Hello,

We run a training centre in Pune for building maintenance. Our students should learn to rinse solar panels, gutters and glass without ladders. We need a washing hexacopter, fed through a hose by a small pressure washer that stays on the ground. Please plan for 20 sets a year.

The aircraft must carry 8 kg of payload at the hose. On an ordinary job, hose, water and drag come to about 2.5 kg, and with that we need 12 minutes of hovering. With the full payload it has to stay within 25 kg, the limit of its licence class. The washer gives 3 L/min at up to 60 bar, and we work up to 10 m above the ground on 15 m of hose. Water must stop on the pilot's command, or if the aircraft loses power.

Our landing pad is 2.2 m square. The aircraft travels whole, with nothing taken off, in a van bay 1.6 m wide under a shelf at 0.8 m. Students land hard: touching down at 1 m/s must not bend anything, and it should stand safely on a 15° slope. If any one motor stops, it should still come down under control. It will fly in its own spray. A bent arm has to be replaceable by itself, with hand tools.

The washer should weigh under 4 kg without hose and cord. It plugs into a 230 V, 6 A three-pin socket to IS 1293 behind a 30 mA residual-current device, and takes water from a half-inch garden hose.

A small drone builder, mostly a metalworking shop, will make the sets. They can't have injection moulds made for this number, and nobody there welds thin aluminium.

Regards,
Head of Workshops

The designer's answer:

**What the brief adds up to**

With 8 kg of payload and a 25 kg limit, the aircraft may weigh 17 kg with its batteries. My mass budget is 14.1 kg, including valve and nozzle. A tally of the pieces comes nearer 15.6 kg, so I size with the heavier figure: 18.1 kg on an ordinary job and 23.6 kg fully loaded.

Three load cases matter. Each motor may pull 120 N upward on its arm. A landing at 1 m/s brings 15.6 × 1² / 2 = 7.8 J into the undercarriage. The water parts hold 60 bar in use, and 75 between pump and valve when the valve shuts and the pump's unloader opens.

**Rotor size: between the pad and the clock**

I choose 610 mm propellers with motors 650 mm from the centre. Neighbouring discs clear each other by 40 mm, and the span is 1,300 + 610 = 1,910 mm.

Hovering at 18.1 kg should take about 50 A at 44.4 V. Using 80% of a 16 Ah battery gives 12.8 / 50 × 60 = 15 minutes. With 457 mm propellers the current grows to about 50 × 610 / 457 = 67 A, which leaves 11.5 minutes and misses the target. With 711 mm propellers and the same gap, the span is 2 × 751 + 711 = 2,213 mm, wider than the pad.

The van decides the folding. With the blades swung inward the aircraft measures 1,370 mm over the arm ends, so the arms can stay rigid. Each blade turns on a clamped bush under a wave washer, whose friction holds it when parked. It straightens as the rotor spins.

If the rotors simply alternated in direction, losing any one would take away full control. I use three each way in the PPNNPN order, which should stay controllable after losing any of four of the six.

**Direct-drive motors**

Hover needs about 0.9 N m a rotor, and full payload 0.9 × 23.6 / 18.1 = 1.2 N m. A 170 rpm/V outrunner gives 0.056 N m per ampere: 1.8 N m continuous at 32 A and 3.3 N m peak at 59 A. No reducer is needed.

Stator and magnet ring are bought. The base, bell and shaft are turned, since 120 of each a year suit a lathe. Two 6900 bearings sit 15.5 mm apart between centres. The lower locates the rotor both ways; the upper floats under a 30 N wave spring.

**Arms that carry their own electronics**

Each arm is 6061 tube, 30 × 1.5 mm. At full thrust the stress at the socket's collar is 120 × 464 / 912 = 61 MPa, and the motor rises 4 mm. A 20 × 1 mm tube would rise 21 mm and have no room inside. The 27 mm bore takes a potted 80 A controller, 26.6 mm across, which is cooled by the tube and blocks water from reaching the hub.

**A hub that lets one arm go**

Two 3 mm plates stand 36 mm apart. Between them each arm lies in a short inner clamp and a long outer socket, both split and milled. A bolted sleeve through the tube stops it twisting or pulling out. A welded spider is beyond this shop, and a bent arm could not leave it.

Every arm bolt goes in from above, into a nut clinched in the lower plate. The plates are laser cut, which gives their star outlines and many holes in one setting.

**Legs, and a spring under the hub**

The legs are 15 × 15 × 1.5 mm 6063 tube, joined by bent steel brackets and 4 mm rivets. One bracket shape serves everywhere, and a bent leg can be drilled out and replaced. The two rails on top of the legs, which carry the hub's bars, are 6061-T6 with a 2 mm wall.

The hub stands on two solid 15 mm square bars of 7075, bolted 45 mm either side of the middle. Sharing evenly, they store about 8.5 J at 350 MPa, below their yield of about 500 MPa. The leg tube in the same place would yield at less than 3 J.

**Where two batteries go**

Two six-cell packs in series make 44.4 V. Stacking both under the hub would bring the tray down to 194 mm above the floor, and the water valve reaches 224 mm. So one slides into a tray from the tail, and the other lies on a shelf above the hub.

**Water: one jet, far forward**

The nozzle sits under the hub and points at the nose, about 900 mm behind the front rotor's tip. A fan jet would lose its force over that distance, so I use a 0.85 mm solid jet. At 3 L/min it takes about 43 bar, 15 m of 4 mm hose takes 8, and height and valve take 3: 54 of the pump's 60 bar. The recoil is 0.05 kg/s × 88 m/s = 4.4 N.

The valve is normally closed. The hose joins below it through a swivelling quick coupling, whose end stays 80 mm above the floor.

**The washer on the ground**

Pumping takes 3 L/min × 60 bar = 300 W. An induction motor of that power would use up the 4 kg by itself. A fan-cooled series motor with an 8:1 gear gives 410 W at its shaft and draws 2.6 A from the mains.

The shell is printed in PA12, so it needs no mould. Bulkheads divide it into an air intake, a motor room and a wet room for the pump head, each drained through the floor. The cover laps over the base to shed water.

**Covers**

Canopy and belly are vacuum-formed from 2 mm ABS sheet over simple one-sided tools, then trimmed. The canopy's sides have 4° of draft. Two screws and four guides hold it. The antenna mast stands on the hub through its own heel, so the thin skin carries no bending.

**Wiring**

Heavy 8 AWG leads run from the packs to a distribution board between the plates. From there two 12 AWG wires enter each arm through a keyed plug. Six controllers at 57 A peak draw 342 A; the packs are rated for 16 × 25 = 400 A. The valve and the 5 V regulator have separate fuses, so a shorted valve cannot stop the flight controller. That controller sits on gel dampers. The lower pack's plug is the isolator.

**Order of assembly and service**

Side frames are riveted first, then joined by the bars and braces. Valve, deck and belly follow. The hub is built on the bench with its arms and bolted down. Then come motors, board, shelf, packs, canopy and propellers. To change an arm, the canopy, upper pack and shelf come off, the arm's power plug and signal lead are pulled, and its bolts and sleeve are lifted out. The arm then slides outward.

**Check against the brief**

- 20 sets a year: met; no injection moulds and no welding.
- 8 kg payload: met on estimated thrust, about 66 kgf against 23.6 kg; to be tested.
- 25 kg limit: not shown yet. The tally gives 23.6 kg, and an error of 1.4 kg in it would use up the margin. The first complete aircraft is to be weighed before release, and lightened if it is over.
- 12 minutes' hover: about 15 by estimate; to be tested. Full payload draws about 74 A and leaves 10.
- 3 L/min, 60 bar, 10 m up on 15 m of hose: met on the pressure sum. The jet rinses from a distance; it does not scour.
- Water stops on command or without power: met by the valve.
- 2.2 m pad: met, 1.91 m.
- Van: met, 1.37 m wide with blades folded and about 0.68 m high.
- 1 m/s landing: met on paper only for a level touchdown; to be tested. A skid's end, 130 mm beyond its leg, yields at 170 × 330 / 130 = 430 N, so coming down nose or tail first would bend it: the skids need a stronger section. Landing on one skid is still to be worked out. When level, the bars hold at about 350 MPa if they share evenly. The front bar is bracketed between the side rails 65 mm ahead of the legs, and its 1,050 N a side would bend rails of the legs' own tube with 1,050 × 65.5 / 330 = 208 MPa, where that tube is only sure to hold 170. With the 2 mm wall it is 1,050 × 65.5 / 400 = 172 MPa, and 6061-T6 is sure to hold 240. Before students practise landings, a drop test must show how evenly the bars share.
- 15° slope: met. Skids reach 170 mm each way under a centre of mass about 380 mm up, which gives 24°.
- Any one motor stopping: missed for two of the six; to be tested for the other four. For those two, the flight controller must give up the heading and let the aircraft turn as it comes down, with 23.6 / 4 = 5.9 kgf on each of four motors that can pull 11. Tethered tests must prove it with the hose on, which could wind round the legs, before anyone flies near people.
- Flying in spray: to be tested. The belly's notches round the arms stay open and drain, so the electronic units inside are splash-proof types. The distribution board has no case, so it must be brushed with conformal lacquer once its sockets are soldered on, with their mouths masked; that coating isn't in the model yet.
- One arm replaceable: met, with the shelf out. The controller bedded in the tube is changed with it.
- Washer under 4 kg: met, about 3 kg.
- Socket and garden hose: met, with a 6 A plug to IS 1293 and a push-on nipple. The residual-current device is at the outlet.

The main nuisance in daily use is the upper battery: changing it means undoing two screws and lifting the canopy.

design.py (build123d, millimetres) builds the pieces and their assembly, and ends with product, the parts list, where each made piece names the folder of its shop programs. Its other words: bodies: what moves as one, the first standing still; joins: how the copies of a body hold; joints: a tree, each at 0 in the pose drawn; holds_by: the pair that keeps a setting, or hand, or load; stops: copies that meet at the end of a range; cables: drawn only; order: each copy with the way it comes from, and how far; show: about six seconds of the product at work; beside: lies by the product; in_place: wound, tied or threaded where it sits; yearly: how many are made in a year; spec: the ratings, loads, sizes and flows of such a product; drives: what moves each axis; tools: tool points with their payload; balances: it walks, flies, swims or balances; tolerances: datums, sizes and fits that matter, by piece. Part 1 of 4:

FILE: design.py
import functools
import math

from build123d import *


# Washing hexacopter and its ground pressure washer. The nose points to -x; arm 1 points to the tail.

# Rotor layout
ARMS = 6
ROTOR_RADIUS = 650
ARM_Z = 380
PROPELLER_D = 610
ROTOR_ANGLES = [82, 159, 35, 86, 145, 35]
# 1 is anticlockwise from above. Three turn each way, in the fault-tolerant PPNNPN order.
ROTOR_SENSES = [1, 1, -1, 1, -1, -1]

# Clearance holes and coarse pitches
CLEAR = {3: 3.4, 4: 4.5, 5: 5.5}
PITCH = {3: 0.5, 4: 0.7, 5: 0.8}
RIVET_HOLE = 4.2
CLINCH_HOLE = {3: 4.2, 4: 5.4, 5: 6.4}

# Undercarriage, of 15 x 15 x 1.5 stock tube; the rails, which the cross members bend, have a thicker wall
SQUARE, SQUARE_WALL, RAIL_WALL, SQUARE_CORNER = 15, 1.5, 2, 0.8
FRAME_Y = 166
SKID_LENGTH = 340
UPRIGHT_X = 32
RAIL_TOP = 346
RAIL_FRONT, RAIL_REAR, RAIL_MITRE, RAIL_TIP = -176, 140, 60, 150.5
RUNG_Z = 145
MEMBER_XS = (-105, 70)
UPRIGHT_LENGTH = RAIL_TOP - 2 * SQUARE
RUNG_LENGTH = 2 * UPRIGHT_X - SQUARE
CROSS_LENGTH = 2 * FRAME_Y - SQUARE
BRACKET_LEG, BRACKET_WIDTH, BRACKET_T, BRACKET_HOLE = 22, 14, 2.5, 15
TIE_Z = 172

# Deck, and the battery tray under it, with their fastenings
SHEET_T, PLATE_CORNER, WINDOW_ROUND = 2, 4, 8
DECK_TOP = RAIL_TOP + SHEET_T
DECK_X, DECK_LENGTH, DECK_WIDTH = sum(MEMBER_XS) / 2, MEMBER_XS[1] - MEMBER_XS[0] + SQUARE, 290
DECK_RIVET_Y, DECK_EAR = 151, 15
DECK_RIVETS, EAR_RIVETS = [[(x, side * y) for x in MEMBER_XS for side in (-1, 1)] for y in (DECK_RIVET_Y, FRAME_Y)]
BUTTON_AT, BUTTON_D = (-15, 133), 12  # arming button
PACK, PACK_PLAY, PACK_SOCKET = (76, 190, 65), 1, (-75, 54)
# The tray is a drawer: the pack slides in from the tail, under the rear cross member, until a lip stops it
TRAY_WIDTH, TRAY_DEPTH, TRAY_LENGTH, TRAY_FLANGE, TRAY_LIP = PACK[1] + 2 * (PACK_PLAY + SHEET_T), 87, 96, 20, (120, 20)
FLARE_ANGLE, FLARE_LENGTH, FLOOR_FLARE, WALL_FLARE, WALL_FLARE_Z = 30, 10, 176, 58, 39
TRAY_SCREWS = [(x, y) for x in (-110, 110) for y in (-30, 30)]
TRAY_NUTS = [(DECK_X - y, x) for x, y in TRAY_SCREWS]
TRAY_WINDOW, TRAY_DRAINS, TRAY_DRAIN_D = (44, 80), (-62, 0, 62), 44
BAND_WIDTH, BAND_T, TRAY_BAND_Z, TRAY_SLOT = 16, 1.2, 39, (20, 3)
TRAY_PAD, TRAY_PAD_Y, TRAY_PAD_RAMP = (60, 23, 12), 60, 14  # two foam pads press the pack onto the tray's floor

# Water valve on the braces; its ports are M14 x 1.5 and the nozzle's M10 x 1, to DIN 3852 with copper rings
VALVE_PLATE_WIDTH, VALVE_PLATE_T, VALVE_PLATE_HOLE, VALVE_RIVET_Y = 44, 3, 23, 13
VALVE_Z = RUNG_Z + SQUARE / 2 + VALVE_PLATE_T
VALVE_SIZE, VALVE_PORT_Z = 34, 21
VALVE_SCREWS = [(x, y) for x in (-12, 12) for y in (-12, 12)]
PORT_D, PORT_PITCH, PORT_LENGTH, WATER_BORE = 14, 1.5, 12, 5
PORT_RING, NOZZLE_RING = (14.2, 18, 1.5), (10.2, 13.5, 1)
LANCE_HEX, LANCE_HEX_LENGTH, LANCE_D, LANCE_LENGTH = 19, 8, 15, 26
LANCE_RELIEF = (11.8, 3)
NOZZLE_THREAD, NOZZLE_PITCH, NOZZLE_DEPTH, NOZZLE_DRILL = 10, 1, 9, 12
# The hose's quick coupling: its sleeve hangs below the braces, where a hand reaches it
SWIVEL_LENGTH, NIPPLE_D, NIPPLE_LENGTH, COUPLING_SLEEVE = 74, 12, 32, (22, 18, 40)
LOCK_Z, LOCK_BALL = 21, 3  # the socket's balls lock in a groove of the nipple, and are drawn as one ring
# 3 L/min takes 43 bar in the solid jet of size 02, 8 in 15 m of hose and 3 in height and valve, of the pump's 60
JET_D, HOSE_BORE, FITTING_HEX_LENGTH = 0.85, 4, 10

# Hub: two plates, with a clamp and a socket for each arm between them
PLATE_T = 3
CLAMP_HEIGHT, CLAMP_WIDTH, CLAMP_GAP, CLAMP_BOLT_Y = 18, 48, 1, 19
CLAMP_R, CLAMP_LENGTH, BLOCK_CORNER = 91, 12, 2
SOCKET_R, SOCKET_LENGTH, SOCKET_BOLTS = 130, 44, (8, 36)
SOCKET_COUNTERBORE = (8, 7)
COLLAR_D, COLLAR_LENGTH = 35, 12
PIN_R, SLEEVE_D, SLEEVE_HOLE, SLEEVE_PROUD, SLEEVE_HEAD = 113, 8, 8.2, 3.5, (12, 2.5)
HALF_DOWEL, DOWEL_Y, DOWEL_HOLE = (3, 6), 10, (3.1, 3.5)  # two dowels in the lower plate locate each lower half
CORE_R, UPPER_TAB_R, LOWER_TAB_R, LOWER_TAB_WIDTH = 100, 146, SOCKET_R + SOCKET_LENGTH, 52
LOWER_PLATE_Z, UPPER_PLATE_Z = ARM_Z - CLAMP_HEIGHT - PLATE_T, ARM_Z + CLAMP_HEIGHT
HUB_TOP = UPPER_PLATE_Z + PLATE_T
SPACER_Y = 45
SPACERS = [(x, y) for x in MEMBER_XS for y in (-SPACER_Y, SPACER_Y)]
SPACER_D, SPACER_SPIGOT, SPACER_LENGTH = 16, 10, LOWER_PLATE_Z - DECK_TOP
SPACER_RING, RING_GAP = (SPACER_SPIGOT, 3), 2.4  # an O-ring on each spacer holds the belly down
EAR_WIDTH, TONGUE_WIDTH, EAR_END, TAB_ROOT = 32, 22, 11, 15
HATCH_R, STRAP_ROOM = 61, (86, 68)  # the board lifts out through the upper plate
LOWER_WINDOW, DRAIN_R, DRAIN_D = (6, 0, 40), 66, 24
SPACER_PAD, PAD_MARGIN = 44, 12

# Distribution board
BOARD_R, BOARD_T, BOARD_Z = 56, 2.4, LOWER_PLATE_Z + 8
BOARD_POSTS = [(-42, 24), (42, 24), (0, -48), (-23, -13)]
BOARD_HOLE, PIN_PLAY = 3.2, 0.2
SOCKET_FACE_R = 58
# Keyed power connectors: width, height, pin pitch, pin diameter, plug length, and from the pins to the socket's mouth
ARM_CONNECTOR, MAIN_CONNECTOR = (16, 8, 7.2, 2.5, 16, 15.35), (25, 12, 12, 5, 20, 13)
ARM_TAB_PITCH, ARM_TAB_AHEAD, ARM_TAB_SLOT = 13.5, 6, (1.7, 0.6)  # the arms' sockets are XT60PW-F, with its two retaining tabs
MAIN_ANGLE = 210
# Small sockets: to the regulator, the flight controller and the valve
POWER_OUTLET, SIGNAL_OUTLET, VALVE_OUTLET = (4, 20), (-20, 11), (24, -14)

# Electronics and the upper pack, on a shelf that shuts the hatch
SHELF_TOP, SHELF_ENDS, SHELF_WAIST, SHELF_WIDTHS = HUB_TOP + PLATE_T, (-128, 82), -42, (68, 120)
SHELF_SCREWS = [(x, side * y) for x, y in ((76, 48), (-123, 10)) for side in (-1, 1)]
SHELF_PORTS, SHELF_PORT, HEAD_HOLE = [(-24, 42), (-24, -42)], 20, 13
CONTROLLER_X, CONTROLLER, PORTS, CONTROLLER_PLATE, CONTROLLER_WINDOW = -72, (84, 44, 14), 6, (88, 66), (50, 24)
# Four gel dampers of 0.5 N/mm carry 77 g at 25 Hz, half the rotors' rate in hover
DAMPERS, DAMPER_HEIGHT, DAMPER_WAIST, DAMPER_THREAD = [(x, y) for x in (-38, 38) for y in (-28, 28)], 14, 6, 5
UPPER_PACK_X, PAD, PAD_T = 32, (70, 112), 8
STOP_XS, STOP_WIDTH, STOP_HEIGHT = (17, 41), 14, 24  # tabs bent up from the shelf stop both ends of the pack
PACK_BAND_Y, BAND_SLOT = 24, (3, BAND_WIDTH + 0.6)

# Arm
TUBE_D, TUBE_WALL = 30, 1.5
TUBE_ROOT, TUBE_TIP = 83, 675
CAP_D, CAP_LENGTH, CAP_SPIGOT, CAP_PLAY, CAP_POCKET = 30.5, 10, 10, 0.1, (22, 16)
# The speed controller is bedded in the tube, which cools it; it shuts the tube off from the hub, and weep holes drain the outer end
ESC_D, ESC_ENDS, WEEP_RS, WEEP_D = 26.6, (460, 550), (554, 662), 3

# Motor mount: x outward from the motor's axis, z from the tube's
MOUNT_IN, MOUNT_OUT, MOUNT_WIDTH = -58, 24, 43
MOUNT_UNDER, MOUNT_TOP = 6, 26
MOUNT_CORNER, MOUNT_NOSE = 4, 17
# The mount flares out to carry the motor: a lobe on each side, with a cove under it
LOBE_LENGTH, LOBE_ROOT, LOBE_T, COVE = 22, -24, 4, 6
MOUNT_LEGS = [(-32, -20), (-12, 4)]
MOUNT_SCREW_Y = 18
STRAP_SCREWS = [(x, y) for x in (-26, -4) for y in (-MOUNT_SCREW_Y, MOUNT_SCREW_Y)]
MOTOR_SCREWS = [(x, y) for x in (-16, 16) for y in (-MOUNT_SCREW_Y, MOUNT_SCREW_Y)]
LID_SCREWS = [(-50, -MOUNT_SCREW_Y), (-50, MOUNT_SCREW_Y)]
STRAP_THREAD, LID_THREAD, TAP_RUNOUT = 10, 7, 2
BAY_IN, BAY_OUT, BAY_WIDTH, BAY_FLOOR, BAY_CORNER = -55, 22, 29, 19, 4  # wire bay
BAY_DRAINS, BAY_DRAIN_D, BAY_DRAIN_TOP = [(x, y) for x in (-37, 10) for y in (-15.5, 15.5)], 5, BAY_FLOOR + 2
PHASE_PLUG, PHASE_PLUG_X, PHASE_YS = (24, 6), -10, (-6.5, 0, 6.5)
MOUNT_DOWEL, MOUNT_DOWEL_X, TUBE_DOWEL_HOLE = (4, 8), 8, 4.1  # it stands the motor upright on its tube
WIRE_X, WIRE_HOLE = -44, 16
STRAP_DEPTH, STRAP_WINDOW, STRAP_FOOT, STRAP_FOOT_T = 21, 12, 3, 4
LID_HEIGHT, LID_SEAT, LID_END, LID_GAP, LID_PLAY, LID_CROWN = 6, 3, -29, 0.75, 0.2, 29
LID_HOLLOW_END, LID_ROOF = -38, 2

# Motor, a 6215 outrunner: z from the underside of its base
MOTOR_D = 70
BASE_D, BASE_T = 68, 5
STATOR_Z, STATOR_HEIGHT, STATOR_D, STATOR_BORE, SLOTS = 9, 15, 62, 30, 24
SHOULDER_D, POST_HEIGHT = 34, 26.5
BOND_GAP = 0.04
SHAFT_D, BEARING_D, BEARING_WIDTH, BEARING_SHOULDER = 10, 22, 6, 19  # bearing 6900
BALL_CIRCLE_R, BALL_R, RACE_PLAY = 8, 1.6, 0.05
BEARING_SEAT = BEARING_D + 0.02  # room for retaining compound
BEARING_ZS = (BASE_T, POST_HEIGHT - BEARING_WIDTH)
LEAD_X, LEAD_SLOT = 20.5, (16, 6)
RING_Z, RING_HEIGHT, RING_BORE, MAGNETS = 6, 20, 66, 28
BELL_Z = RING_Z + RING_HEIGHT
BELL_RIM, BELL_BOSS, BOSS_D = 4, 7, 28
BELL_SPIGOT, BELL_RECESS, BELL_RECESS_D = 1.5, 1.5, 63
SPOKES, SPOKE_WIDTH, WINDOW_RADII, WINDOW_CORNER = 6, 5, (16, 31), 2.5
SHAFT_PRESS, PILOT_D, PILOT_HEIGHT, PILOT_PLAY = 0.04, 14, 2.5, 0.04
JOURNAL_D = SHAFT_D - 0.02  # the upper bearing slides on it under its spring, and the lower one is bonded to it
SHAFT_LENGTH, SHAFT_THREAD, SHAFT_RELIEF = BELL_Z + BELL_BOSS - BASE_T, 9, (9.6, 1)
RETAINER_D, RETAINER_T = 13.5, 1.5
LEAD_IN = 0.3

# Folding propeller: z from the underside of its hub
HUB_Z = BELL_Z + BELL_BOSS
HUB_LENGTH, HUB_WIDTH, HUB_CORNER, HUB_FLOOR = 68, 22, 8, 5.5
PIVOT_X, POST_X, HUB_HOLE, TOP_HOLE = 24, 13.5, 6, 8
HUB_SCREWS, HUB_POCKET = [(x, y) for x in (-7.5, 7.5) for y in (-6.5, 6.5)], 7
ROOT_WIDTH, ROOT_LENGTH, ROOT_T, PIVOT_HOLE = 19, 13, 6, 5.2
# Each blade turns on a clamped bush, between plastic washers and under a wave washer
BUSH_D, BUSH_BORE, BUSH_PLAY, WASHER_D, WASHER_T, WAVE_GAP = 8, 5.1, 0.1, 16, 0.5, 0.7
BUSH_LENGTH = ROOT_T + 2 * WASHER_T + WAVE_GAP
HUB_HEIGHT = HUB_FLOOR + BUSH_LENGTH
# A folded blade's neck meets the corner of the hub's post.
FOLD = round(math.degrees(math.atan2(HUB_WIDTH / 2, POST_X - PIVOT_X) - math.asin(ROOT_WIDTH / 2 / math.hypot(HUB_WIDTH / 2, POST_X - PIVOT_X))), 1)
# Blade rows: radius, leading edge, trailing edge, thickness, twist
BLADE_ROWS = [(34, 8.5, -8.5, 5, 0), (46, 9.5, -10, 5.6, 5), (58, 12, -14, 5.4, 13), (72, 16, -20, 5, 18), (86, 18, -26, 4.6, 19), (102, 19, -29, 4.3, 18), (125, 18, -26, 4, 16),
              (160, 16, -22, 3.4, 13), (200, 15, -18, 2.8, 11), (240, 13, -15, 2.3, 9), (275, 11, -12, 1.9, 8), (298, 10, -10, 1.6, 8), (PROPELLER_D / 2, 7, -8, 1.3, 8)]

SEAM_Z = 399
SHELL_SHEET, CANOPY_WALL, BELLY_WALL, BELLY_SIDE, SEAM_GAP = 2, 1.5, 1.8, 1.4, 1
GASKET_WIDTH, GASKET_T = 2, 1.5  # sponge on the canopy's rim shuts the seam
CANOPY_DRAFT, SHOULDER_CROWN = 4, 0.08
RIDGE_WIDTH, RIDGE_DROP = 2.5, 3.5
NOSE_FACET_X, NOSE_FACET_Z, NOSE_FACET_ANGLE = -287, 6, 52
# Half outline from nose to tail: x, half width
SEAM_LINE = [(-287, 0), (-282, 28), (-265, 55), (-232, 88), (-185, 121), (-100, 144), (0, 149), (120, 136), (184, 110), (218, 72), (231, 36), (235, 0)]
# Canopy rows: x, height of the crown, half width and height of the shoulder crease, half width and height of the chine
CANOPY_ROWS = [(-295, 18, 42, 12, 68, -16), (-250, 42, 53, 35, 88, 3), (-205, 63, 63, 55, 112, 20), (-160, 80, 72, 72, 130, 30), (-115, 94, 81, 85, 140, 36),
               (-70, 102, 86, 93, 145, 40), (-25, 106, 87, 96, 146, 42), (20, 106, 86, 96, 145, 43), (65, 103, 83, 94, 142, 43), (110, 96, 77, 88, 135, 42),
               (155, 86, 68, 79, 123, 40), (200, 74, 54, 68, 99, 36), (245, 56, 30, 53, 62, 26)]
# Belly rings from the seam down: x, half width, height
BELLY_DEPTH = SEAM_Z - DECK_TOP
BELLY_CREASE = [(-275, 0, -8), (-269, 25, -11), (-251, 49, -16), (-223, 81, -19), (-181, 115, -15), (-99, 141, -8), (0, 148, -6), (119, 135, -6), (183, 109, -6), (217, 71, -6), (230, 35, -6), (234, 0, -6)]
BELLY_BILGE = [(-236, 0, -33), (-232, 22, -34), (-222, 44, -36), (-204, 72, -38), (-170, 100, -37), (-95, 124, -33), (0, 128, -32), (102, 112, -30), (159, 93, -30), (194, 63, -30), (207, 31, -30), (211, 0, -30)]
BELLY_FLOOR = [(-200, 0), (-198, 19), (-192, 38), (-179, 59), (-154, 80), (-88, 98), (0, 98), (70, 83), (110, 66), (133, 43), (141, 21), (144, 0)]
# Notches for the arms: where each begins, and its width; the one under the nose passes the bare tube
NOTCHES = [(104, 54), (104, 54), (104, 54), (206, 38), (104, 54), (104, 54)]
NOTCH_CORNER = 7
BELLY_WINDOW, SPACER_HOLE = (124, 104), SPACER_SPIGOT + 0.5
BELLY_PORTS = BATTERY_PORT, VALVE_PORT = [(-150, -43, 34), (102, -48, SPACER_HOLE)]  # a battery plug passes the larger
# A screw on the nose holds the canopy, with a second at the tail and four guides behind the side band, these
NOSE_SCREW_X, SIDE_STAY_XS, SIDE_SCREW_Z = -216, (-160, 130), 15
STAY_T, STAY_WIDTH, STAY_FOOT, STAY_TIP, STAY_NECK, STAY_GAP = 1.5, 12, 27, 7, 12, 0.1
STAY_LEAD_IN, STAY_LEAD_ANGLE = 10, 30  # the tips are bent in, and guide the canopy down
STAY_SLOT_X, STAY_SLOT, STAY_SCREW_PITCH = 16, (13.4, CLEAR[3]), 8  # each stay is set to the formed shell

# Antenna mast: z along it, from the canopy's skin
MAST_X, MAST_D, MAST_WALL, MAST_FOOT, MAST_LENGTH = 169, 10, 1, 28, 135
MAST_THREAD, MAST_PITCH, MAST_STUB, MAST_RELIEF, MAST_BORE = 12, 1, 12, (10.5, 1.5), 7
# The mast's heel is its nut, and stands in a step on the hub, so that the canopy carries no bending
HEEL_HEX, HEEL_HEAD, HEEL_BODY, HEEL_D, HEEL_LENGTH, HEEL_POINT = 22, 4, (16, 30), 12, 71, (8, 5)
HEEL_THREAD, HEEL_BORE, HEEL_PORT = 12, 26, (8, 21)
STEP_WIDTH, STEP_FOOT, STEP_FLANGE, STEP_HOLE, STEP_HOLES = 28, 17, (15, 13), 13.2, [(-12, -8), (-12, 8)]
# Steps of the socket: diameter, top
MAST_STEPS, MAST_WAIST = [(21, 2), (15, 22), (14, 63)], (11.5, 3)
MAST_SEAL, MAST_SEAL_SQUEEZE = (12, 21, 2), 0.5
CUP_DEPTH, CUP_HEIGHT, DOME_D, DOME_HEIGHT, DOME_WALL = 12, 18, 54, 36, 1.6
CUP_CONE, DOME_ROUND = (16, 32), 25
CUP_LIP, PRINT_PLAY = 4, 0.2

WASHER_AT, WASHER_ANGLE = (-343, -131), -65
SHELL_WALL, SPLIT_Z = 2.5, 54
SHELL_REAR, SHELL_FRONT, SHELL_HALF = -85, 84, 53
COVER_TOP, WELL, WELL_FLOOR = 110, (-43, 30), 81
NOSE_FRONT, NOSE_HALF, NOSE_Z = 126, 27, (68, 94)
HANDLE_ENDS, HANDLE_RISE, HANDLE_WIDTH, GRIP_T = (-64, 46), 7, 24, 3
VENT_X, VENT_ZS, VENT = -65, (82, 90, 98), (21, 3.5)
BEAD, BEAD_Z, BADGE_X, BADGE_Z = 2.5, (51, 58), (-12, 6), (61, 72)
LAP_PLAY, NOTCH_PLAY = 0.9, 0.6  # the cover seats on the base's rim alone: its bead clears the base, and its notch the switch box
COVER_EDGE, CORNER_FACET, FACET_LEAN = 2, (80.5, 49.5, 60), 0.35
RIDGE_Y, RIDGE_TOP, RIDGE_PANEL = (16, 44), 94, ((-34, 24), (84, 91))
FOOT, PLINTH_Z = (18, 20, 18), 17
HEAD_OPENINGS, HEAD_FLOOR = (68, 48), 24
GRILLE_R, GRILLE_SLOTS, GRILLE_SLOT = 20, 12, (20, 3.5)
# Two bulkheads make three rooms, each with slots in its floor: the air's intake, the motor with its wiring, and the wet pump head
BULKHEAD_XS, FLOOR_SLOT_XS, DRAIN_SLOT = (-52, 67), (-66, *range(-36, 37, 12), 74), (26, 4)
BAFFLE_Y = 37  # a wall behind each row of vents leads water down to the floor
TUB_BOTTOM, FOOT_XS, FOOT_Y = 12, (-42, 34), 41
FAN_CAP_D, FAN_CAP_LENGTH, FAN_CAP_Z, FAN_CAP_RIBS, FAN_CAP_SCREW, FAN_CAP_LIP = 94, 24, 54, 28, 34, (1.5, 3)
PUMP_Z, PUMP_D, PUMP_NECK, PUMP_REAR, PUMP_HEAD_X, PUMP_PLAY = 48, 58, 42, -58, 78, 0.6
PUMP_SCREWS = [(x, y) for x in (-22, 14) for y in (-36, 36)]
EARTH_AT, LUG_T, LUG_LENGTH = (50, 35), 0.8, 7
GAUGE_X, GAUGE_D, GAUGE_CAN, GAUGE_DIAL, GAUGE_TOP, HEAD_TOP = 104, 28, 14, 20, 25, 85
INLET_AT, OUTLET_AT, OUTLET_Y, HOSE_END_LENGTH = (94, 36), (98, 58), 48, 52
INLET_Y, INLET_BORE = -48, 8
INLET_ROOM = 17  # the base is hollowed round the inlet for a hose clip or coupling
# A screen in the inlet keeps grit out of the valves and the jet; the water presses its flange onto the nipple's end
SCREEN_FLANGE, SCREEN_COLLAR, SCREEN_CAGE, SCREEN_WINDOW = (11, 0.8), (INLET_BORE + 0.05, 5), (6.5, 30), (3, 22)
# The head is of plastic, so the hose end and the gauge seal on O-rings at the foot of their ports
OUTLET_RING, GAUGE_RING, RING_POCKET = (8, 2), (5, 2), 1.6
COIL_AT = (-14, 143)
BOX_X, BOX_Y, BOX_Z, BOX_EAR_T, BOX_FLANGE = (-26, 18), (30, 58), (SPLIT_Z, 74), 3, 2
BOX_SCREWS = [(-31.5, 44), (23.5, 44)]
ROCKER_X, GLAND_AT, GLAND_THREAD = 6, (-15, BOX_Y[1], sum(BOX_Z) / 2), (12, 1.5, 9)
# The mains plug is a 6 A three-pin plug to IS 1293: diameter, length, y and z of each pin
MAINS_PINS = [(5.1, 16, -9.55, 10), (5.1, 16, 9.55, 10), (7.06, 20.6, 0, 32.2)]

UP, DOWN = (0, 0, 1), (0, 0, -1)
ON_FLOOR = (Align.CENTER, Align.CENTER, Align.MIN)


# ---------------------------------------------------------------- features that many pieces share

def turned(*profile):
    """Revolves a half section of (radius, z) about z."""
    with BuildSketch(Plane.XZ, mode=Mode.PRIVATE) as half:
        Polygon(*profile, align=None)
    revolve(half.sketch.moved(Location()), Axis.Z)


def block(x, y, z, corner=0, mode=Mode.ADD):
    """A block between the given limits, with its upright corners rounded."""
    outline = Face.make_rect(x[1] - x[0], y[1] - y[0], Plane((sum(x) / 2, sum(y) / 2, z[0])))
    extrude(outline.fillet_2d(corner, outline.vertices()) if corner else outline, z[1] - z[0], dir=UP, mode=mode)


def rod(start, way, d, length, mode=Mode.ADD):
    add(Solid.make_cylinder(d / 2, length, Plane(start, z_dir=way)), mode=mode)


def drill(start, way, d, depth):
    rod(start, way, d, depth, Mode.SUBTRACT)


def tap(start, way, d, depth):
    """A blind thread, with its core drilled on past it."""
    drill(start, way, d, depth)
    drill(start, way, d - PITCH[d], depth + TAP_RUNOUT)


def lead_in(d, z, way):
    """Chamfers the mouth of a bore on the z axis."""
    add(Solid.make_cone(d / 2 + LEAD_IN, d / 2, LEAD_IN, Plane((0, 0, z), z_dir=way)), mode=Mode.SUBTRACT)


def both(size):
    return (-size / 2, size / 2)


def polar(angle, along, across=0):
    c, s = math.cos(math.radians(angle)), math.sin(math.radians(angle))
    return (along * c - across * s, along * s + across * c)


def rounded_outline(plane, corners):
    """A face through corners (u, v, radius) of that plane."""
    face = Face(Wire.make_polygon([corner[:2] for corner in corners]))
    for u, v, radius in corners:
        if radius > 0:
            face = face.fillet_2d(radius, [face.vertices().sort_by_distance((u, v, 0))[0]])
    return plane * face


def mirrored(half):
    return half + [(-u, v, radius) for u, v, radius in half[::-1]]


def strip(line, thickness, width):
    """Bent sheet along a middle line of (x, z), with inside radii of one thickness."""
    path = Wire.make_polygon([(x, 0, z) for x, z in line], close=False)
    bends = [v for v in path.vertices() if all(math.dist((v.X, v.Z), end) > 1 for end in (line[0], line[-1]))]
    path = path.fillet_2d(1.5 * thickness, bends)
    add(Solid.sweep(Face.make_rect(width, thickness, Plane(path @ 0, x_dir=(0, 1, 0), z_dir=path % 0)), path))


# ---------------------------------------------------------------- undercarriage

HALF = SQUARE / 2
FOOT_RIVETS = [x + side * (HALF + BRACKET_HOLE) for x in (-UPRIGHT_X, UPRIGHT_X) for side in (-1, 1)]
MEMBER_SIDES = (1, -1)


def upright_holes(hand):
    ends = [(x, (0, side, 0)) for x in (BRACKET_HOLE, UPRIGHT_LENGTH - BRACKET_HOLE) for side in (-1, 1)]
    under_rung = RUNG_Z - HALF - BRACKET_HOLE - SQUARE
    return ends + [(under_rung, (0, hand, 0)), (under_rung, UP)]


def rail_holes(hand):
    return [(x, DOWN) for x in FOOT_RIVETS] + [(x, UP) for x in MEMBER_XS] + [(x + side * (HALF + BRACKET_HOLE), (0, hand, 0)) for x, side in zip(MEMBER_XS, MEMBER_SIDES)]


# Square tubes along x: from, to, and their rivet holes as (x, face)
TUBES = {
    "skid": (*both(SKID_LENGTH), [(x, UP) for x in FOOT_RIVETS]),
    "upright_left": (0, UPRIGHT_LENGTH, upright_holes(1)),
    "upright_right": (0, UPRIGHT_LENGTH, upright_holes(-1)),
    "rail_left": (RAIL_FRONT, RAIL_REAR, rail_holes(1)),
    "rail_right": (RAIL_FRONT, RAIL_REAR, rail_holes(-1)),
    "rung": (*both(RUNG_LENGTH), [(x, DOWN) for x in both(RUNG_LENGTH - 2 * BRACKET_HOLE)]),
    "brace": (*both(CROSS_LENGTH), [(x, DOWN) for x in both(CROSS_LENGTH - 2 * BRACKET_HOLE)] + [(x, UP) for x in both(2 * VALVE_RIVET_Y)]),
}
# Holes through a cross member: where along it, which way, and their size
MEMBER_HOLES = [*((x, (0, 1, 0), RIVET_HOLE) for x in both(CROSS_LENGTH - 2 * BRACKET_HOLE)), *((x, DOWN, RIVET_HOLE) for x in both(2 * DECK_RIVET_Y)), *((x, DOWN, CLEAR[5]) for x in both(2 * SPACER_Y))]


def square_tube(name, mitre=0, wall=SQUARE_WALL):
    start, end, rivets = TUBES[name]
    with BuildPart() as tube:
        with BuildSketch(Plane.YZ.offset(start)):
            RectangleRounded(SQUARE, SQUARE, SQUARE_CORNER)
            Rectangle(SQUARE - 2 * wall, SQUARE - 2 * wall, mode=Mode.SUBTRACT)
        extrude(amount=end - start + 2 * SQUARE)
        split(bisect_by=Plane((end, 0, 0), z_dir=(1, 0, math.tan(math.radians(mitre)))), keep=Keep.BOTTOM)
        if mitre:
            split(bisect_by=Plane.YZ.offset(RAIL_TIP), keep=Keep.BOTTOM)
        for x, face in rivets:
            drill((x, 0, 0), face, RIVET_HOLE, SQUARE)
    return tube.part


def make_skid():
    return square_tube("skid")


def make_upright_left():
    return square_tube("upright_left")


def make_upright_right():
    return square_tube("upright_right")


def make_rail_left():
    return square_tube("rail_left", mitre=RAIL_MITRE, wall=RAIL_WALL)


def make_rail_right():
    return square_tube("rail_right", mitre=RAIL_MITRE, wall=RAIL_WALL)


def make_rung():
    return square_tube("rung")


def make_brace():
    return square_tube("brace")


def make_cross_member():
    """Solid bar, which springs under a landing: 350 MPa at the bolts at 1 m/s"""
    with BuildPart() as member:
        Box(CROSS_LENGTH, SQUARE, SQUARE)
        for x, way, d in MEMBER_HOLES:
            drill(Vector(x, 0, 0) - Vector(way) * HALF, way, d, SQUARE)
    return member.part


BRACKET_LINE = [(BRACKET_LEG, BRACKET_T / 2), (BRACKET_T / 2, BRACKET_T / 2), (BRACKET_T / 2, BRACKET_LEG)]
TIP_CORNER = 3


def make_corner_bracket():
    with BuildPart() as bracket:
        strip(BRACKET_LINE, BRACKET_T, BRACKET_WIDTH)
        fillet(bracket.edges().filter_by(Axis.Z).group_by(Axis.X)[-1] + bracket.edges().filter_by(Axis.X).group_by(Axis.Z)[-1], TIP_CORNER)
        drill((BRACKET_HOLE, 0, 0), UP, RIVET_HOLE, BRACKET_T)
        drill((0, 0, BRACKET_HOLE), (1, 0, 0), RIVET_HOLE, BRACKET_T)
    return bracket.part


def make_deck():
    with BuildPart() as deck:
        with BuildSketch():
            with Locations((DECK_X, 0)):
                Rectangle(DECK_LENGTH, DECK_WIDTH)
                with GridLocations(DECK_LENGTH - DECK_EAR, 1, 2, 1):
                    RectangleRounded(DECK_EAR, 2 * FRAME_Y + SQUARE - 2, PLATE_CORNER)
                RectangleRounded(*TRAY_WINDOW, WINDOW_ROUND, mode=Mode.SUBTRACT)
            with Locations(*TRAY_NUTS):
                Circle(CLINCH_HOLE[4] / 2, mode=Mode.SUBTRACT)
            with Locations(*DECK_RIVETS, *EAR_RIVETS):
                Circle(RIVET_HOLE / 2, mode=Mode.SUBTRACT)
            with Locations(*SPACERS):
                Circle(CLEAR[5] / 2, mode=Mode.SUBTRACT)
            with Locations(BUTTON_AT):
                Circle(BUTTON_D / 2 + 0.15, mode=Mode.SUBTRACT)
        extrude(amount=SHEET_T)
    return deck.part


TRAY_HALF = [((TRAY_WIDTH - SHEET_T) / 2, SHEET_T / 2), ((TRAY_WIDTH - SHEET_T) / 2, TRAY_DEPTH - SHEET_T / 2), (TRAY_WIDTH / 2 + TRAY_FLANGE, TRAY_DEPTH - SHEET_T / 2)]
TRAY_LINE = [(-x, z) for x, z in TRAY_HALF[::-1]] + TRAY_HALF
# Tabs of the tray: the leg that carries each and its middle there, its width, the y at which its bend begins, its angle, and its straight length
LIP_TAB = (2, (0, SHEET_T / 2), TRAY_LIP[0], PACK[0] / 2 - SHEET_T, 90, TRAY_LIP[1] - 2 * SHEET_T)
FLARE_TABS = [(2, (0, SHEET_T / 2), FLOOR_FLARE, -TRAY_LENGTH / 2, -FLARE_ANGLE, FLARE_LENGTH),
              *((leg, (TRAY_LINE[leg][0], WALL_FLARE_Z), WALL_FLARE, -TRAY_LENGTH / 2, -FLARE_ANGLE, FLARE_LENGTH) for leg in (1, 3))]
TRAY_SLOT_YS = both(PACK[0] + BAND_T)


def make_battery_tray():
    """x runs along the pack, and the mouth is at -y."""
    with BuildPart() as tray:
        strip(TRAY_LINE, SHEET_T, TRAY_LENGTH)
        tips = tray.edges().filter_by(Axis.Z).group_by(Axis.X)
        fillet(tips[0] + tips[-1], TIP_CORNER)
        block(both(TRAY_LIP[0] + 2 * SHEET_T), (LIP_TAB[3] - SHEET_T, TRAY_LENGTH), (0, SHEET_T), mode=Mode.SUBTRACT)
        for leg, (x, z), width, y, angle, length in [LIP_TAB, *FLARE_TABS]:
            (x0, z0), (x1, z1) = TRAY_LINE[leg:leg + 2]
            setback = 1.5 * SHEET_T * math.tan(math.radians(abs(angle) / 2))
            run, rise = polar(angle, setback + length)
            with Locations(Plane((x, y, z), x_dir=(0, y, 0), z_dir=(z0 - z1, 0, x1 - x0))):
                strip([(-2 * SHEET_T, 0), (setback, 0), (setback + run, rise)], SHEET_T, width)
        with BuildSketch(Plane.YZ):
            with Locations(*[(y, TRAY_BAND_Z) for y in TRAY_SLOT_YS]):
                SlotOverall(*TRAY_SLOT, rotation=90)
        extrude(amount=TRAY_WIDTH, both=True, mode=Mode.SUBTRACT)
        for x in TRAY_DRAINS:
            drill((x, 0, 0), UP, TRAY_DRAIN_D, SHEET_T)
        for x, y in TRAY_SCREWS:
            drill((x, y, TRAY_DEPTH), DOWN, CLEAR[4], SHEET_T)
    return tray.part


def make_tray_pad():
    """Its edge y = 0 sticks to the deck; the ramp faces the tray's mouth."""
    length, depth, thickness = TRAY_PAD
    with BuildPart() as pad:
        with BuildSketch():
            Polygon((-length / 2, 0), (-length / 2, -depth), (length / 2 - TRAY_PAD_RAMP, -depth), (length / 2, TRAY_PAD_RAMP / 2 - depth), (length / 2, 0), align=None)
        extrude(amount=thickness)
    return pad.part


VALVE_RIVETS = [(x, y) for x in both(2 * UPRIGHT_X) for y in both(2 * VALVE_RIVET_Y)]


def make_valve_plate():
    with BuildPart() as plate:
        with BuildSketch():
            RectangleRounded(2 * UPRIGHT_X + SQUARE, VALVE_PLATE_WIDTH, PLATE_CORNER)
            Circle(VALVE_PLATE_HOLE / 2, mode=Mode.SUBTRACT)
            with Locations(*VALVE_RIVETS):
                Circle(RIVET_HOLE / 2, mode=Mode.SUBTRACT)
            with Locations(*VALVE_SCREWS):
                Circle(CLEAR[4] / 2, mode=Mode.SUBTRACT)
        extrude(amount=VALVE_PLATE_T)
    return plate.part


def make_lance():
    """A stub lance along z: its male thread below z = 0, the nozzle's thread in its tip."""
    relief_d, relief = LANCE_RELIEF
    with BuildPart() as lance:
        turned((0, -PORT_LENGTH), (PORT_D / 2 - 1, -PORT_LENGTH), (PORT_D / 2, 1 - PORT_LENGTH), (PORT_D / 2, -relief), (relief_d / 2, -relief), (relief_d / 2, 0),
               (LANCE_D / 2, 0), (LANCE_D / 2, LANCE_LENGTH - 0.5), (LANCE_D / 2 - 0.5, LANCE_LENGTH), (0, LANCE_LENGTH))
        with BuildSketch():
            RegularPolygon(LANCE_HEX / 2, 6, major_radius=False)
        extrude(amount=LANCE_HEX_LENGTH)
        drill((0, 0, LANCE_LENGTH), DOWN, NOZZLE_THREAD, NOZZLE_DEPTH)
        drill((0, 0, LANCE_LENGTH), DOWN, NOZZLE_THREAD - NOZZLE_PITCH, NOZZLE_DRILL)
        drill((0, 0, LANCE_LENGTH), DOWN, WATER_BORE, LANCE_LENGTH + PORT_LENGTH)
    return lance.part


# ---------------------------------------------------------------- canopy and belly

RING_POINTS = 44


def closed_curve(points):
    return Edge.make_spline(points, periodic=True, parameters=list(range(len(points) + 1)))


def ring(half, z=None):
    """Points all round a half outline and its mirror image."""
    given = [(p[0], p[1], p[2] if z is None else z) for p in half]
    given += [(x, -y, h) for x, y, h in given[-2:0:-1]]
    curve = closed_curve(given).geom_adaptor()
    return [Vector(curve.Value(len(given) * k / RING_POINTS)) for k in range(RING_POINTS)]


def side_section(wall, z):
    """The canopy's side band at that height."""
    seam, inward = closed_curve(ring(SEAM_LINE, 0)).geom_adaptor(), wall + z * math.tan(math.radians(CANOPY_DRAFT))
    return Wire([closed_curve([Vector(seam.Value(k)) + Vector(seam.DN(k, 1)).cross(Vector(UP)).normalized() * inward + Vector(0, 0, z) for k in range(RING_POINTS)])])


def roof_height(row, y):
    """A flat crown, a short steep ridge at the crease, and a full shoulder down to the chine."""
    x, crown, crease_y, crease_z, chine_y, chine_z = row
    if y <= crease_y:
        return crown - (crown - crease_z) * (y / crease_y) ** 2
    if y <= crease_y + RIDGE_WIDTH:
        return crease_z - RIDGE_DROP * (y - crease_y) / RIDGE_WIDTH
    u, drop = (y - crease_y - RIDGE_WIDTH) / (chine_y - crease_y - RIDGE_WIDTH), crease_z - RIDGE_DROP - chine_z
    return chine_z + drop * (1 - u) * (1 + 4 * SHOULDER_CROWN * u)


def roof_section(k, wall):
    """Crown and shoulders at row k, carried on past the side band."""
    row, before, after = CANOPY_ROWS[k], CANOPY_ROWS[max(k - 1, 0)], CANOPY_ROWS[min(k + 1, len(CANOPY_ROWS) - 1)]
    x, crease_y, edge_y = row[0], row[2], row[4] + 16

    def point(y):
        a = abs(y)
        along = (roof_height(after, a) - roof_height(before, a)) / (after[0] - before[0])
        across = (roof_height(row, a + 1) - roof_height(row, abs(a - 1))) / 2
        shift = wall * across / math.hypot(1, across)
        return Vector(x, y + shift * math.copysign(1, y), roof_height(row, a) + shift * across - wall * math.hypot(1, along, across))

    def curve(a, b):
        if abs(b - a) < 2 * RIDGE_WIDTH:
            return Edge.make_line(point(a), point(b))
        return Edge.make_spline([point(a), point((a + b) / 2), point(b)], parameters=[0, 1, 2])

    stops = [-edge_y, -crease_y - RIDGE_WIDTH, -crease_y, crease_y, crease_y + RIDGE_WIDTH, edge_y]
    corners = [point(edge_y), Vector(x, edge_y, -60), Vector(x, -edge_y, -60), point(-edge_y)]
    return Wire([*(curve(a, b) for a, b in zip(stops, stops[1:])), *(Edge.make_line(a, b) for a, b in zip(corners, corners[1:]))])


@functools.cache
def canopy_body(wall=0, below=0):
    side = Solid.make_loft([side_section(wall, -below), side_section(wall, 120)], ruled=True)
    roof = Solid.make_loft([roof_section(k, wall) for k in range(len(CANOPY_ROWS))])
    facet = Plane((NOSE_FACET_X, 0, NOSE_FACET_Z), z_dir=(-math.sin(math.radians(NOSE_FACET_ANGLE)), 0, math.cos(math.radians(NOSE_FACET_ANGLE))))
    return (side & roof).solid().split(facet.offset(-wall), Keep.BOTTOM).solid()


@functools.cache
def belly_body(wall=0, floor=0, above=-SEAM_GAP):
    grid, wires = [ring(SEAM_LINE, -SEAM_GAP), ring(BELLY_CREASE), ring(BELLY_BILGE), ring(BELLY_FLOOR, -BELLY_DEPTH)], []
    for i, row in enumerate(grid):
        points = []
        for k, p in enumerate(row):
            along = row[(k + 1) % RING_POINTS] - row[k - 1]
            downs = [(grid[j + 1][k] - grid[j][k]).normalized() for j in (i - 1, i) if 0 <= j < len(grid) - 1]
            normals = [down.cross(along).normalized() for down in downs]
            if i == 0:
                inner = p + normals[0] * wall
                points.append(inner + downs[0] * ((above - inner.Z) / downs[0].Z))
                continue
            if i == len(grid) - 1:
                normals = [(normals[0] + Vector(0, 0, 0.5)).normalized(), Vector(UP)]
            points.append(p + (normals[0] + normals[1]) * (wall / (1 + normals[0].dot(normals[1]))) + Vector(0, 0, floor - wall) * (i == len(grid) - 1))
        wires.append(Wire([closed_curve(points)]))
    return Solid(Shell([*Shell.make_loft(wires[:2], ruled=True).faces(), *Shell.make_loft(wires[1:]).faces(), Face(wires[0]), Face(wires[-1])])).fix()


def on_canopy(start, way):
    """Where a line from outside meets the canopy, with z along the skin's normal."""
    point, normal = min(canopy_body().find_intersection_points(Axis(start, way)), key=lambda hit: (hit[0] - Vector(start)).length)
    return Plane(point, z_dir=normal if normal.dot(Vector(way)) < 0 else -normal)


MAST_SEAT = on_canopy((MAST_X, 0, 200), DOWN)
NOSE_SEAT = on_canopy((NOSE_SCREW_X, 0, 200), DOWN)
TAIL_SEAT = on_canopy((300, 0, SIDE_SCREW_Z), (-1, 0, 0))
SIDE_SEATS = [on_canopy((x, side * 200, SIDE_SCREW_Z), (0, -side, 0)) for x in SIDE_STAY_XS for side in (-1, 1)]
CANOPY_HOLES = [(MAST_SEAT, MAST_THREAD + 0.5), (NOSE_SEAT, CLEAR[3]), (TAIL_SEAT, CLEAR[3])]


def make_canopy():
    with BuildPart() as canopy:
        add(canopy_body())
        add(canopy_body(CANOPY_WALL, 2), mode=Mode.SUBTRACT)
        for seat, d in CANOPY_HOLES:
            drill(seat.origin + seat.z_dir * 2, -seat.z_dir, d, 6)
    return canopy.part


def make_seam_gasket():
    """Drawn at its free thickness, a third into the belly's rim."""
    with BuildPart() as gasket:
        extrude(Face(side_section(CANOPY_WALL - GASKET_WIDTH, 0), [side_section(CANOPY_WALL, 0)]), GASKET_T, dir=DOWN)
    return gasket.part


def belly_openings():
    with BuildSketch() as openings:
        for k, (start, width) in enumerate(NOTCHES):
            with Locations(Rot(0, 0, 360 / ARMS * k) * Pos(start, 0)):
                RectangleRounded(200, width, NOTCH_CORNER, align=(Align.MIN, Align.CENTER))
        with Locations((DECK_X, 0)):
            RectangleRounded(*BELLY_WINDOW, WINDOW_ROUND)
        for x, y, d in BELLY_PORTS + [(x, y, SPACER_HOLE) for x, y in SPACERS]:
            with Locations((x, y)):
                Circle(d / 2)
    return openings.sketch


def make_belly():
    openings = belly_openings()
    with BuildPart() as belly:
        add(belly_body())
        add(belly_body(BELLY_SIDE, BELLY_WALL, 2), mode=Mode.SUBTRACT)
        extrude(openings, BELLY_DEPTH + 1, both=True, mode=Mode.SUBTRACT)
    return belly.part


# The stays stand on the upper plate, with their feet along +x; those at nose and tail hold a clinch nut.
STAY_BEHIND = CANOPY_WALL + STAY_GAP + STAY_T / 2
STAY_LEAN = Vector(math.sin(math.radians(CANOPY_DRAFT)), 0, math.cos(math.radians(CANOPY_DRAFT)))
SIDE_STAY_RISE = (SEAM_Z + SIDE_SCREW_Z - HUB_TOP - STAY_BEHIND * STAY_LEAN.X - STAY_T / 2) / STAY_LEAN.Z
SIDE_STAY_NUT = Plane(Vector(0, 0, STAY_T / 2) + STAY_LEAN * SIDE_STAY_RISE, z_dir=(STAY_LEAN.Z, 0, -STAY_LEAN.X))
NOSE_STAY_AT = NOSE_SEAT.origin - NOSE_SEAT.z_dir * (STAY_BEHIND + STAY_GAP) + Vector(0, 0, SEAM_Z - HUB_TOP)
NOSE_SLOPE = Vector(-NOSE_SEAT.z_dir.Z, 0, -NOSE_SEAT.z_dir.X)
NOSE_STAY_NUT = Plane((STAY_NECK * NOSE_SLOPE.X, 0, NOSE_STAY_AT.Z), z_dir=(-NOSE_SLOPE.Z, 0, NOSE_SLOPE.X))
SIDE_STAY_TIP, NOSE_STAY_TIP = SIDE_STAY_NUT.origin + STAY_LEAN * STAY_TIP, NOSE_STAY_NUT.origin + NOSE_SLOPE * STAY_TIP
SIDE_STAY_END = SIDE_STAY_TIP + STAY_LEAN.rotate(Axis.Y, STAY_LEAD_ANGLE) * STAY_LEAD_IN
SIDE_STAY_LINE = [(STAY_FOOT, STAY_T / 2), (0, STAY_T / 2), (SIDE_STAY_TIP.X, SIDE_STAY_TIP.Z), (SIDE_STAY_END.X, SIDE_STAY_END.Z)]
NOSE_STAY_LINE = [(STAY_FOOT, STAY_T / 2), (0, STAY_T / 2), (0, NOSE_STAY_AT.Z - STAY_NECK * NOSE_SLOPE.Z), (NOSE_STAY_TIP.X, NOSE_STAY_TIP.Z)]


def side_stay_place(seat):
    inward = Vector(-seat.z_dir.X, -seat.z_dir.Y, 0).normalized()
    foot = seat.origin - seat.z_dir * STAY_BEHIND - inward * SIDE_STAY_NUT.origin.X
    return Plane((foot.X, foot.Y, HUB_TOP), x_dir=inward, z_dir=UP).location


SIDE_STAYS, TAIL_STAY = [side_stay_place(seat) for seat in SIDE_SEATS], side_stay_place(TAIL_SEAT)
NOSE_STAY = Pos(NOSE_STAY_AT.X + NOSE_STAY_NUT.origin.X, 0, HUB_TOP) * Rot(0, 0, 180)
STAYS = [*SIDE_STAYS, TAIL_STAY, NOSE_STAY]
STAY_FEET = [tuple((place * Pos(STAY_SLOT_X, 0, 0)).position)[:2] for place in STAYS]
STAY_SCREWS = [tuple((place * Pos(STAY_SLOT_X + x, 0, 0)).position)[:2] for place in STAYS for x in both(STAY_SCREW_PITCH)]

def stay(line, nut=None):
    with BuildPart() as part:
        strip(line, STAY_T, STAY_WIDTH)
        with BuildSketch():
            with Locations((STAY_SLOT_X, 0)):
                SlotOverall(*STAY_SLOT)
        extrude(amount=STAY_T, mode=Mode.SUBTRACT)
        if nut:
            drill(nut.origin - nut.z_dir * STAY_T, nut.z_dir, CLINCH_HOLE[3], 2 * STAY_T)
    return part.part


def make_side_stay():
    return stay(SIDE_STAY_LINE)


def make_tail_stay():
    return stay(SIDE_STAY_LINE, SIDE_STAY_NUT)


def make_nose_stay():
    return stay(NOSE_STAY_LINE, NOSE_STAY_NUT)


# The mast's step: its flange lies square to the mast, with the heel's shank just through it.
HEEL_DROP = CANOPY_WALL + 0.25
STEP_AT = MAST_SEAT.origin - MAST_SEAT.z_dir * (HEEL_DROP + HEEL_LENGTH - SHEET_T / 2) + Vector(0, 0, SEAM_Z - HUB_TOP)
STEP_SLOPE = Vector(MAST_SEAT.z_dir.Z, 0, -MAST_SEAT.z_dir.X)
STEP_KNEE = STEP_AT - STEP_SLOPE * STEP_FLANGE[0]
STEP_LINE = [(-STEP_FOOT, SHEET_T / 2), (0, SHEET_T / 2), (0, STEP_KNEE.Z), (sum(STEP_FLANGE) * STEP_SLOPE.X, STEP_KNEE.Z + sum(STEP_FLANGE) * STEP_SLOPE.Z)]
STEP_SCREWS = [(STEP_KNEE.X + x, y) for x, y in STEP_HOLES]


def make_mast_step():
    with BuildPart() as step:
        strip(STEP_LINE, SHEET_T, STEP_WIDTH)
        for x, y in STEP_HOLES:
            drill((x, y, 0), UP, CLEAR[3], SHEET_T)
        drill(STEP_AT - Vector(STEP_KNEE.X, 0, 0) - MAST_SEAT.z_dir * SHEET_T, MAST_SEAT.z_dir, STEP_HOLE, 2 * SHEET_T)
    return step.part


# ---------------------------------------------------------------- hub

ARM_ANGLES = [360 / ARMS * k for k in range(ARMS)]
# Bolts through both plates, those of the sleeves that pin the tubes, and those of the sockets' outer ends, which take the lower plate only
THROUGH_BOLTS = [polar(a, r, y) for a in ARM_ANGLES for r in (CLAMP_R, SOCKET_R + SOCKET_BOLTS[0]) for y in both(2 * CLAMP_BOLT_Y)]
PIN_BOLTS = [polar(a, PIN_R) for a in ARM_ANGLES]
OUTER_BOLTS = [polar(a, SOCKET_R + SOCKET_BOLTS[1], y) for a in ARM_ANGLES for y in both(2 * CLAMP_BOLT_Y)]
ARM_NUTS = THROUGH_BOLTS + PIN_BOLTS + OUTER_BOLTS
HALF_DOWELS = [polar(a, r, y) for a in ARM_ANGLES for r in (CLAMP_R, SOCKET_R + SOCKET_LENGTH / 2) for y in both(2 * DOWEL_Y)]
EAR_ANGLES = [math.degrees(math.atan2(y, x)) for x, y in STAY_FEET]
DAMPER_HOLES = [(CONTROLLER_X + x, y) for x, y in DAMPERS]
BAND_SLOTS = [(UPPER_PACK_X + x, y) for x in both(PACK[0] + BAND_T) for y in both(2 * PACK_BAND_Y)]


def star(tab_r, width):
    """The twelve-sided core of a hub plate, with a tab for each arm."""
    half = width / 2
    outline = Face(Wire.make_polygon([polar(a, r, y) for a in ARM_ANGLES for r, y in ((CORE_R, -half), (tab_r, -half), (tab_r, half), (CORE_R, half))]))
    outline = outline.fillet_2d(TAB_ROOT, [v for v in outline.vertices() if math.hypot(v.X, v.Y) < tab_r])
    return outline.fillet_2d(TIP_CORNER, [v for v in outline.vertices() if math.hypot(v.X, v.Y) > tab_r])


def make_lower_plate():
    with BuildPart() as plate:
        with BuildSketch():
            add(star(LOWER_TAB_R, LOWER_TAB_WIDTH))
            with Locations((MEMBER_XS[0] - PAD_MARGIN + SPACER_PAD / 2, 0)):
                RectangleRounded(SPACER_PAD, 2 * (SPACER_Y + PAD_MARGIN), PAD_MARGIN)
            with Locations(*ARM_NUTS):
                Circle(CLINCH_HOLE[4] / 2, mode=Mode.SUBTRACT)
            with Locations(*SPACERS):
                Circle(CLINCH_HOLE[5] / 2, mode=Mode.SUBTRACT)
            with Locations(*BOARD_POSTS):
                Circle(CLINCH_HOLE[3] / 2, mode=Mode.SUBTRACT)
            with Locations(*HALF_DOWELS):
                Circle(HALF_DOWEL[0] / 2, mode=Mode.SUBTRACT)
            with Locations(LOWER_WINDOW[:2]):
                Circle(LOWER_WINDOW[2] / 2, mode=Mode.SUBTRACT)
            with PolarLocations(DRAIN_R, ARMS):
                Circle(DRAIN_D / 2, mode=Mode.SUBTRACT)
        extrude(amount=PLATE_T)
    return plate.part


def make_upper_plate():
    with BuildPart() as plate:
        with BuildSketch():
            add(star(UPPER_TAB_R, CLAMP_WIDTH))
            for (x, y), angle, width in zip(STAY_FEET, EAR_ANGLES, [EAR_WIDTH] * 4 + [TONGUE_WIDTH] * 2):
                with Locations(Rot(0, 0, angle)):
                    RectangleRounded(math.hypot(x, y) + EAR_END, width, 10, align=(Align.MIN, Align.CENTER))
            offset(amount=TIP_CORNER)  # out and back, which rounds the inside corners
            offset(amount=-TIP_CORNER)
            with Locations(*THROUGH_BOLTS):
                Circle(CLEAR[4] / 2, mode=Mode.SUBTRACT)
            with Locations(*PIN_BOLTS):
                Circle(SLEEVE_HOLE / 2, mode=Mode.SUBTRACT)
            with Locations(*STAY_SCREWS, *STEP_SCREWS, *SHELF_SCREWS):
                Circle(3 / 2, mode=Mode.SUBTRACT)
            Circle(HATCH_R, mode=Mode.SUBTRACT)
            with Locations((UPPER_PACK_X, 0)):
                RectangleRounded(*STRAP_ROOM, PLATE_CORNER, mode=Mode.SUBTRACT)
        extrude(amount=PLATE_T)
    return plate.part


STOP_Y = PACK[1] / 2 + PACK_PLAY + PLATE_T / 2
STOP_LINE = [(-STOP_Y, STOP_HEIGHT), (-STOP_Y, PLATE_T / 2), (STOP_Y, PLATE_T / 2), (STOP_Y, STOP_HEIGHT)]


def shelf_plan():
    """The shelf without its tabs."""
    (nose, tail), (narrow, wide) = SHELF_ENDS, SHELF_WIDTHS
    half = [(nose, narrow / 2), (SHELF_WAIST, narrow / 2), (SHELF_WAIST, wide / 2), (tail, wide / 2)]
    outline = rounded_outline(Plane.XY, [(x, y, PLATE_CORNER) for x, y in half[::-1]] + [(x, -y, PLATE_CORNER) for x, y in half])
    with BuildSketch() as plan:
        add(outline)
        with Locations(*SHELF_SCREWS):
            Circle(CLEAR[3] / 2, mode=Mode.SUBTRACT)
        with Locations(*[(x, y) for x, y in THROUGH_BOLTS + PIN_BOLTS if nose < x < 0 and abs(y) < narrow / 2]):
            Circle(HEAD_HOLE / 2, mode=Mode.SUBTRACT)
        with Locations(*SHELF_PORTS):
            Circle(SHELF_PORT / 2, mode=Mode.SUBTRACT)
        with Locations(*DAMPER_HOLES):
            Circle(3 / 2, mode=Mode.SUBTRACT)
        with Locations(*BAND_SLOTS):
            RectangleRounded(*BAND_SLOT, 0.8, mode=Mode.SUBTRACT)
    return plan.sketch


def make_shelf():
    plan = shelf_plan()
    with BuildPart() as shelf:
        extrude(plan, PLATE_T, dir=UP)
        with Locations(*[Pos(x, 0, 0) * Rot(0, 0, 90) for x in STOP_XS]):
            strip(STOP_LINE, PLATE_T, STOP_WIDTH)
    return shelf.part


def make_clamp_half():
    """The upper half, about the tube's axis x; turned over, it is the lower half."""
    with BuildPart() as half:
        block(both(CLAMP_LENGTH), both(CLAMP_WIDTH), (CLAMP_GAP / 2, CLAMP_HEIGHT), BLOCK_CORNER)
        drill((-CLAMP_LENGTH, 0, 0), (1, 0, 0), TUBE_D, 2 * CLAMP_LENGTH)
        for y in both(2 * CLAMP_BOLT_Y):
            drill((0, y, 0), UP, CLEAR[4], CLAMP_HEIGHT)
        for y in both(2 * DOWEL_Y):
            drill((0, y, CLAMP_HEIGHT), DOWN, *DOWEL_HOLE)
    return half.part


def make_socket_half():
    with BuildPart() as half:
        block((0, SOCKET_LENGTH), both(CLAMP_WIDTH), (0, CLAMP_HEIGHT), BLOCK_CORNER)
        rod((SOCKET_LENGTH, 0, 0), (1, 0, 0), COLLAR_D, COLLAR_LENGTH)
        split(bisect_by=Plane.XY.offset(CLAMP_GAP / 2))
        drill((0, 0, 0), (1, 0, 0), TUBE_D, SOCKET_LENGTH + COLLAR_LENGTH)
        for y in both(2 * CLAMP_BOLT_Y):
            for x in SOCKET_BOLTS:
                drill((x, y, 0), UP, CLEAR[4], CLAMP_HEIGHT)
            drill((SOCKET_BOLTS[1], y, CLAMP_HEIGHT), DOWN, *SOCKET_COUNTERBORE)
        for y in both(2 * DOWEL_Y):
            drill((SOCKET_LENGTH / 2, y, CLAMP_HEIGHT), DOWN, *DOWEL_HOLE)
    return half.part


SLEEVE_LENGTH = 2 * CLAMP_HEIGHT + PLATE_T + SLEEVE_PROUD


def make_crush_sleeve():
    """It pins the tube and keeps its bolt from crushing it; fingers lift it out by its head"""
    with BuildPart() as sleeve:
        Cylinder(SLEEVE_D / 2, SLEEVE_LENGTH, align=ON_FLOOR)
        rod((0, 0, SLEEVE_LENGTH), DOWN, *SLEEVE_HEAD)
        rims = sleeve.edges().filter_by(GeomType.CIRCLE).sort_by(Axis.Z)
        chamfer([rims[0], rims[-1]], LEAD_IN)
        Hole(CLEAR[4] / 2)
    return sleeve.part


def make_hub_spacer():
    """Its spigot passes through the belly's floor and bears on the deck."""
    with BuildPart() as spacer:
        Cylinder(SPACER_SPIGOT / 2, SPACER_LENGTH, align=ON_FLOOR)
        rod((0, 0, SPACER_LENGTH), DOWN, SPACER_D, SPACER_LENGTH - BELLY_WALL - RING_GAP)
        rims = spacer.edges().filter_by(GeomType.CIRCLE).sort_by(Axis.Z)
        chamfer([rims[0], rims[-1]], LEAD_IN)
        Hole(CLEAR[5] / 2)
    return spacer.part


# Each socket on the board: its direction and its connector
BOARD_SOCKETS = [(a, ARM_CONNECTOR) for a in ARM_ANGLES] + [(MAIN_ANGLE, MAIN_CONNECTOR)]
ARM_TAB_X = ARM_TAB_AHEAD - ARM_CONNECTOR[5]


def make_distribution_board():
    with BuildPart() as board:
        with BuildSketch():
            RegularPolygon(BOARD_R, 2 * ARMS, major_radius=False, rotation=90 / ARMS)
            with Locations(*BOARD_POSTS):
                Circle(BOARD_HOLE / 2, mode=Mode.SUBTRACT)
            for angle, (_, _, pitch, pin, _, reach) in BOARD_SOCKETS:
                with Locations(*[polar(angle, SOCKET_FACE_R - reach, y) for y in both(pitch)]):
                    Circle((pin + PIN_PLAY) / 2, mode=Mode.SUBTRACT)
            with Locations(*[Rot(0, 0, angle) * Pos(SOCKET_FACE_R + ARM_TAB_X, y) for angle in ARM_ANGLES for y in both(ARM_TAB_PITCH)]):
                SlotOverall(*ARM_TAB_SLOT, mode=Mode.SUBTRACT)
        extrude(amount=BOARD_T)
    return board.part


def make_controller_plate():
    with BuildPart() as plate:
        with BuildSketch():
            RectangleRounded(*CONTROLLER_PLATE, PLATE_CORNER)
            RectangleRounded(*CONTROLLER_WINDOW, WINDOW_ROUND, mode=Mode.SUBTRACT)
            with Locations(*DAMPERS):
                Circle(CLEAR[3] / 2, mode=Mode.SUBTRACT)
        extrude(amount=SHEET_T)
    return plate.part


def make_battery_pad():
    with BuildPart() as pad:
        with BuildSketch():
            RectangleRounded(*PAD, WINDOW_ROUND)
        extrude(amount=PAD_T)
    return pad.part


# ---------------------------------------------------------------- arm and motor mount

def make_arm():
    with BuildPart() as arm:
        with BuildSketch(Plane.YZ.offset(TUBE_ROOT)):
            Circle(TUBE_D / 2)
            Circle(TUBE_D / 2 - TUBE_WALL, mode=Mode.SUBTRACT)
        extrude(amount=TUBE_TIP - TUBE_ROOT)
        drill((PIN_R, 0, TUBE_D / 2), DOWN, SLEEVE_HOLE, TUBE_D)
        drill((ROTOR_RADIUS + WIRE_X, 0, 0), UP, WIRE_HOLE, TUBE_D)
        drill((ROTOR_RADIUS + MOUNT_DOWEL_X, 0, 0), UP, TUBE_DOWEL_HOLE, TUBE_D)
        for r in WEEP_RS:
            drill((r, 0, 0), DOWN, WEEP_D, TUBE_D)
    return arm.part
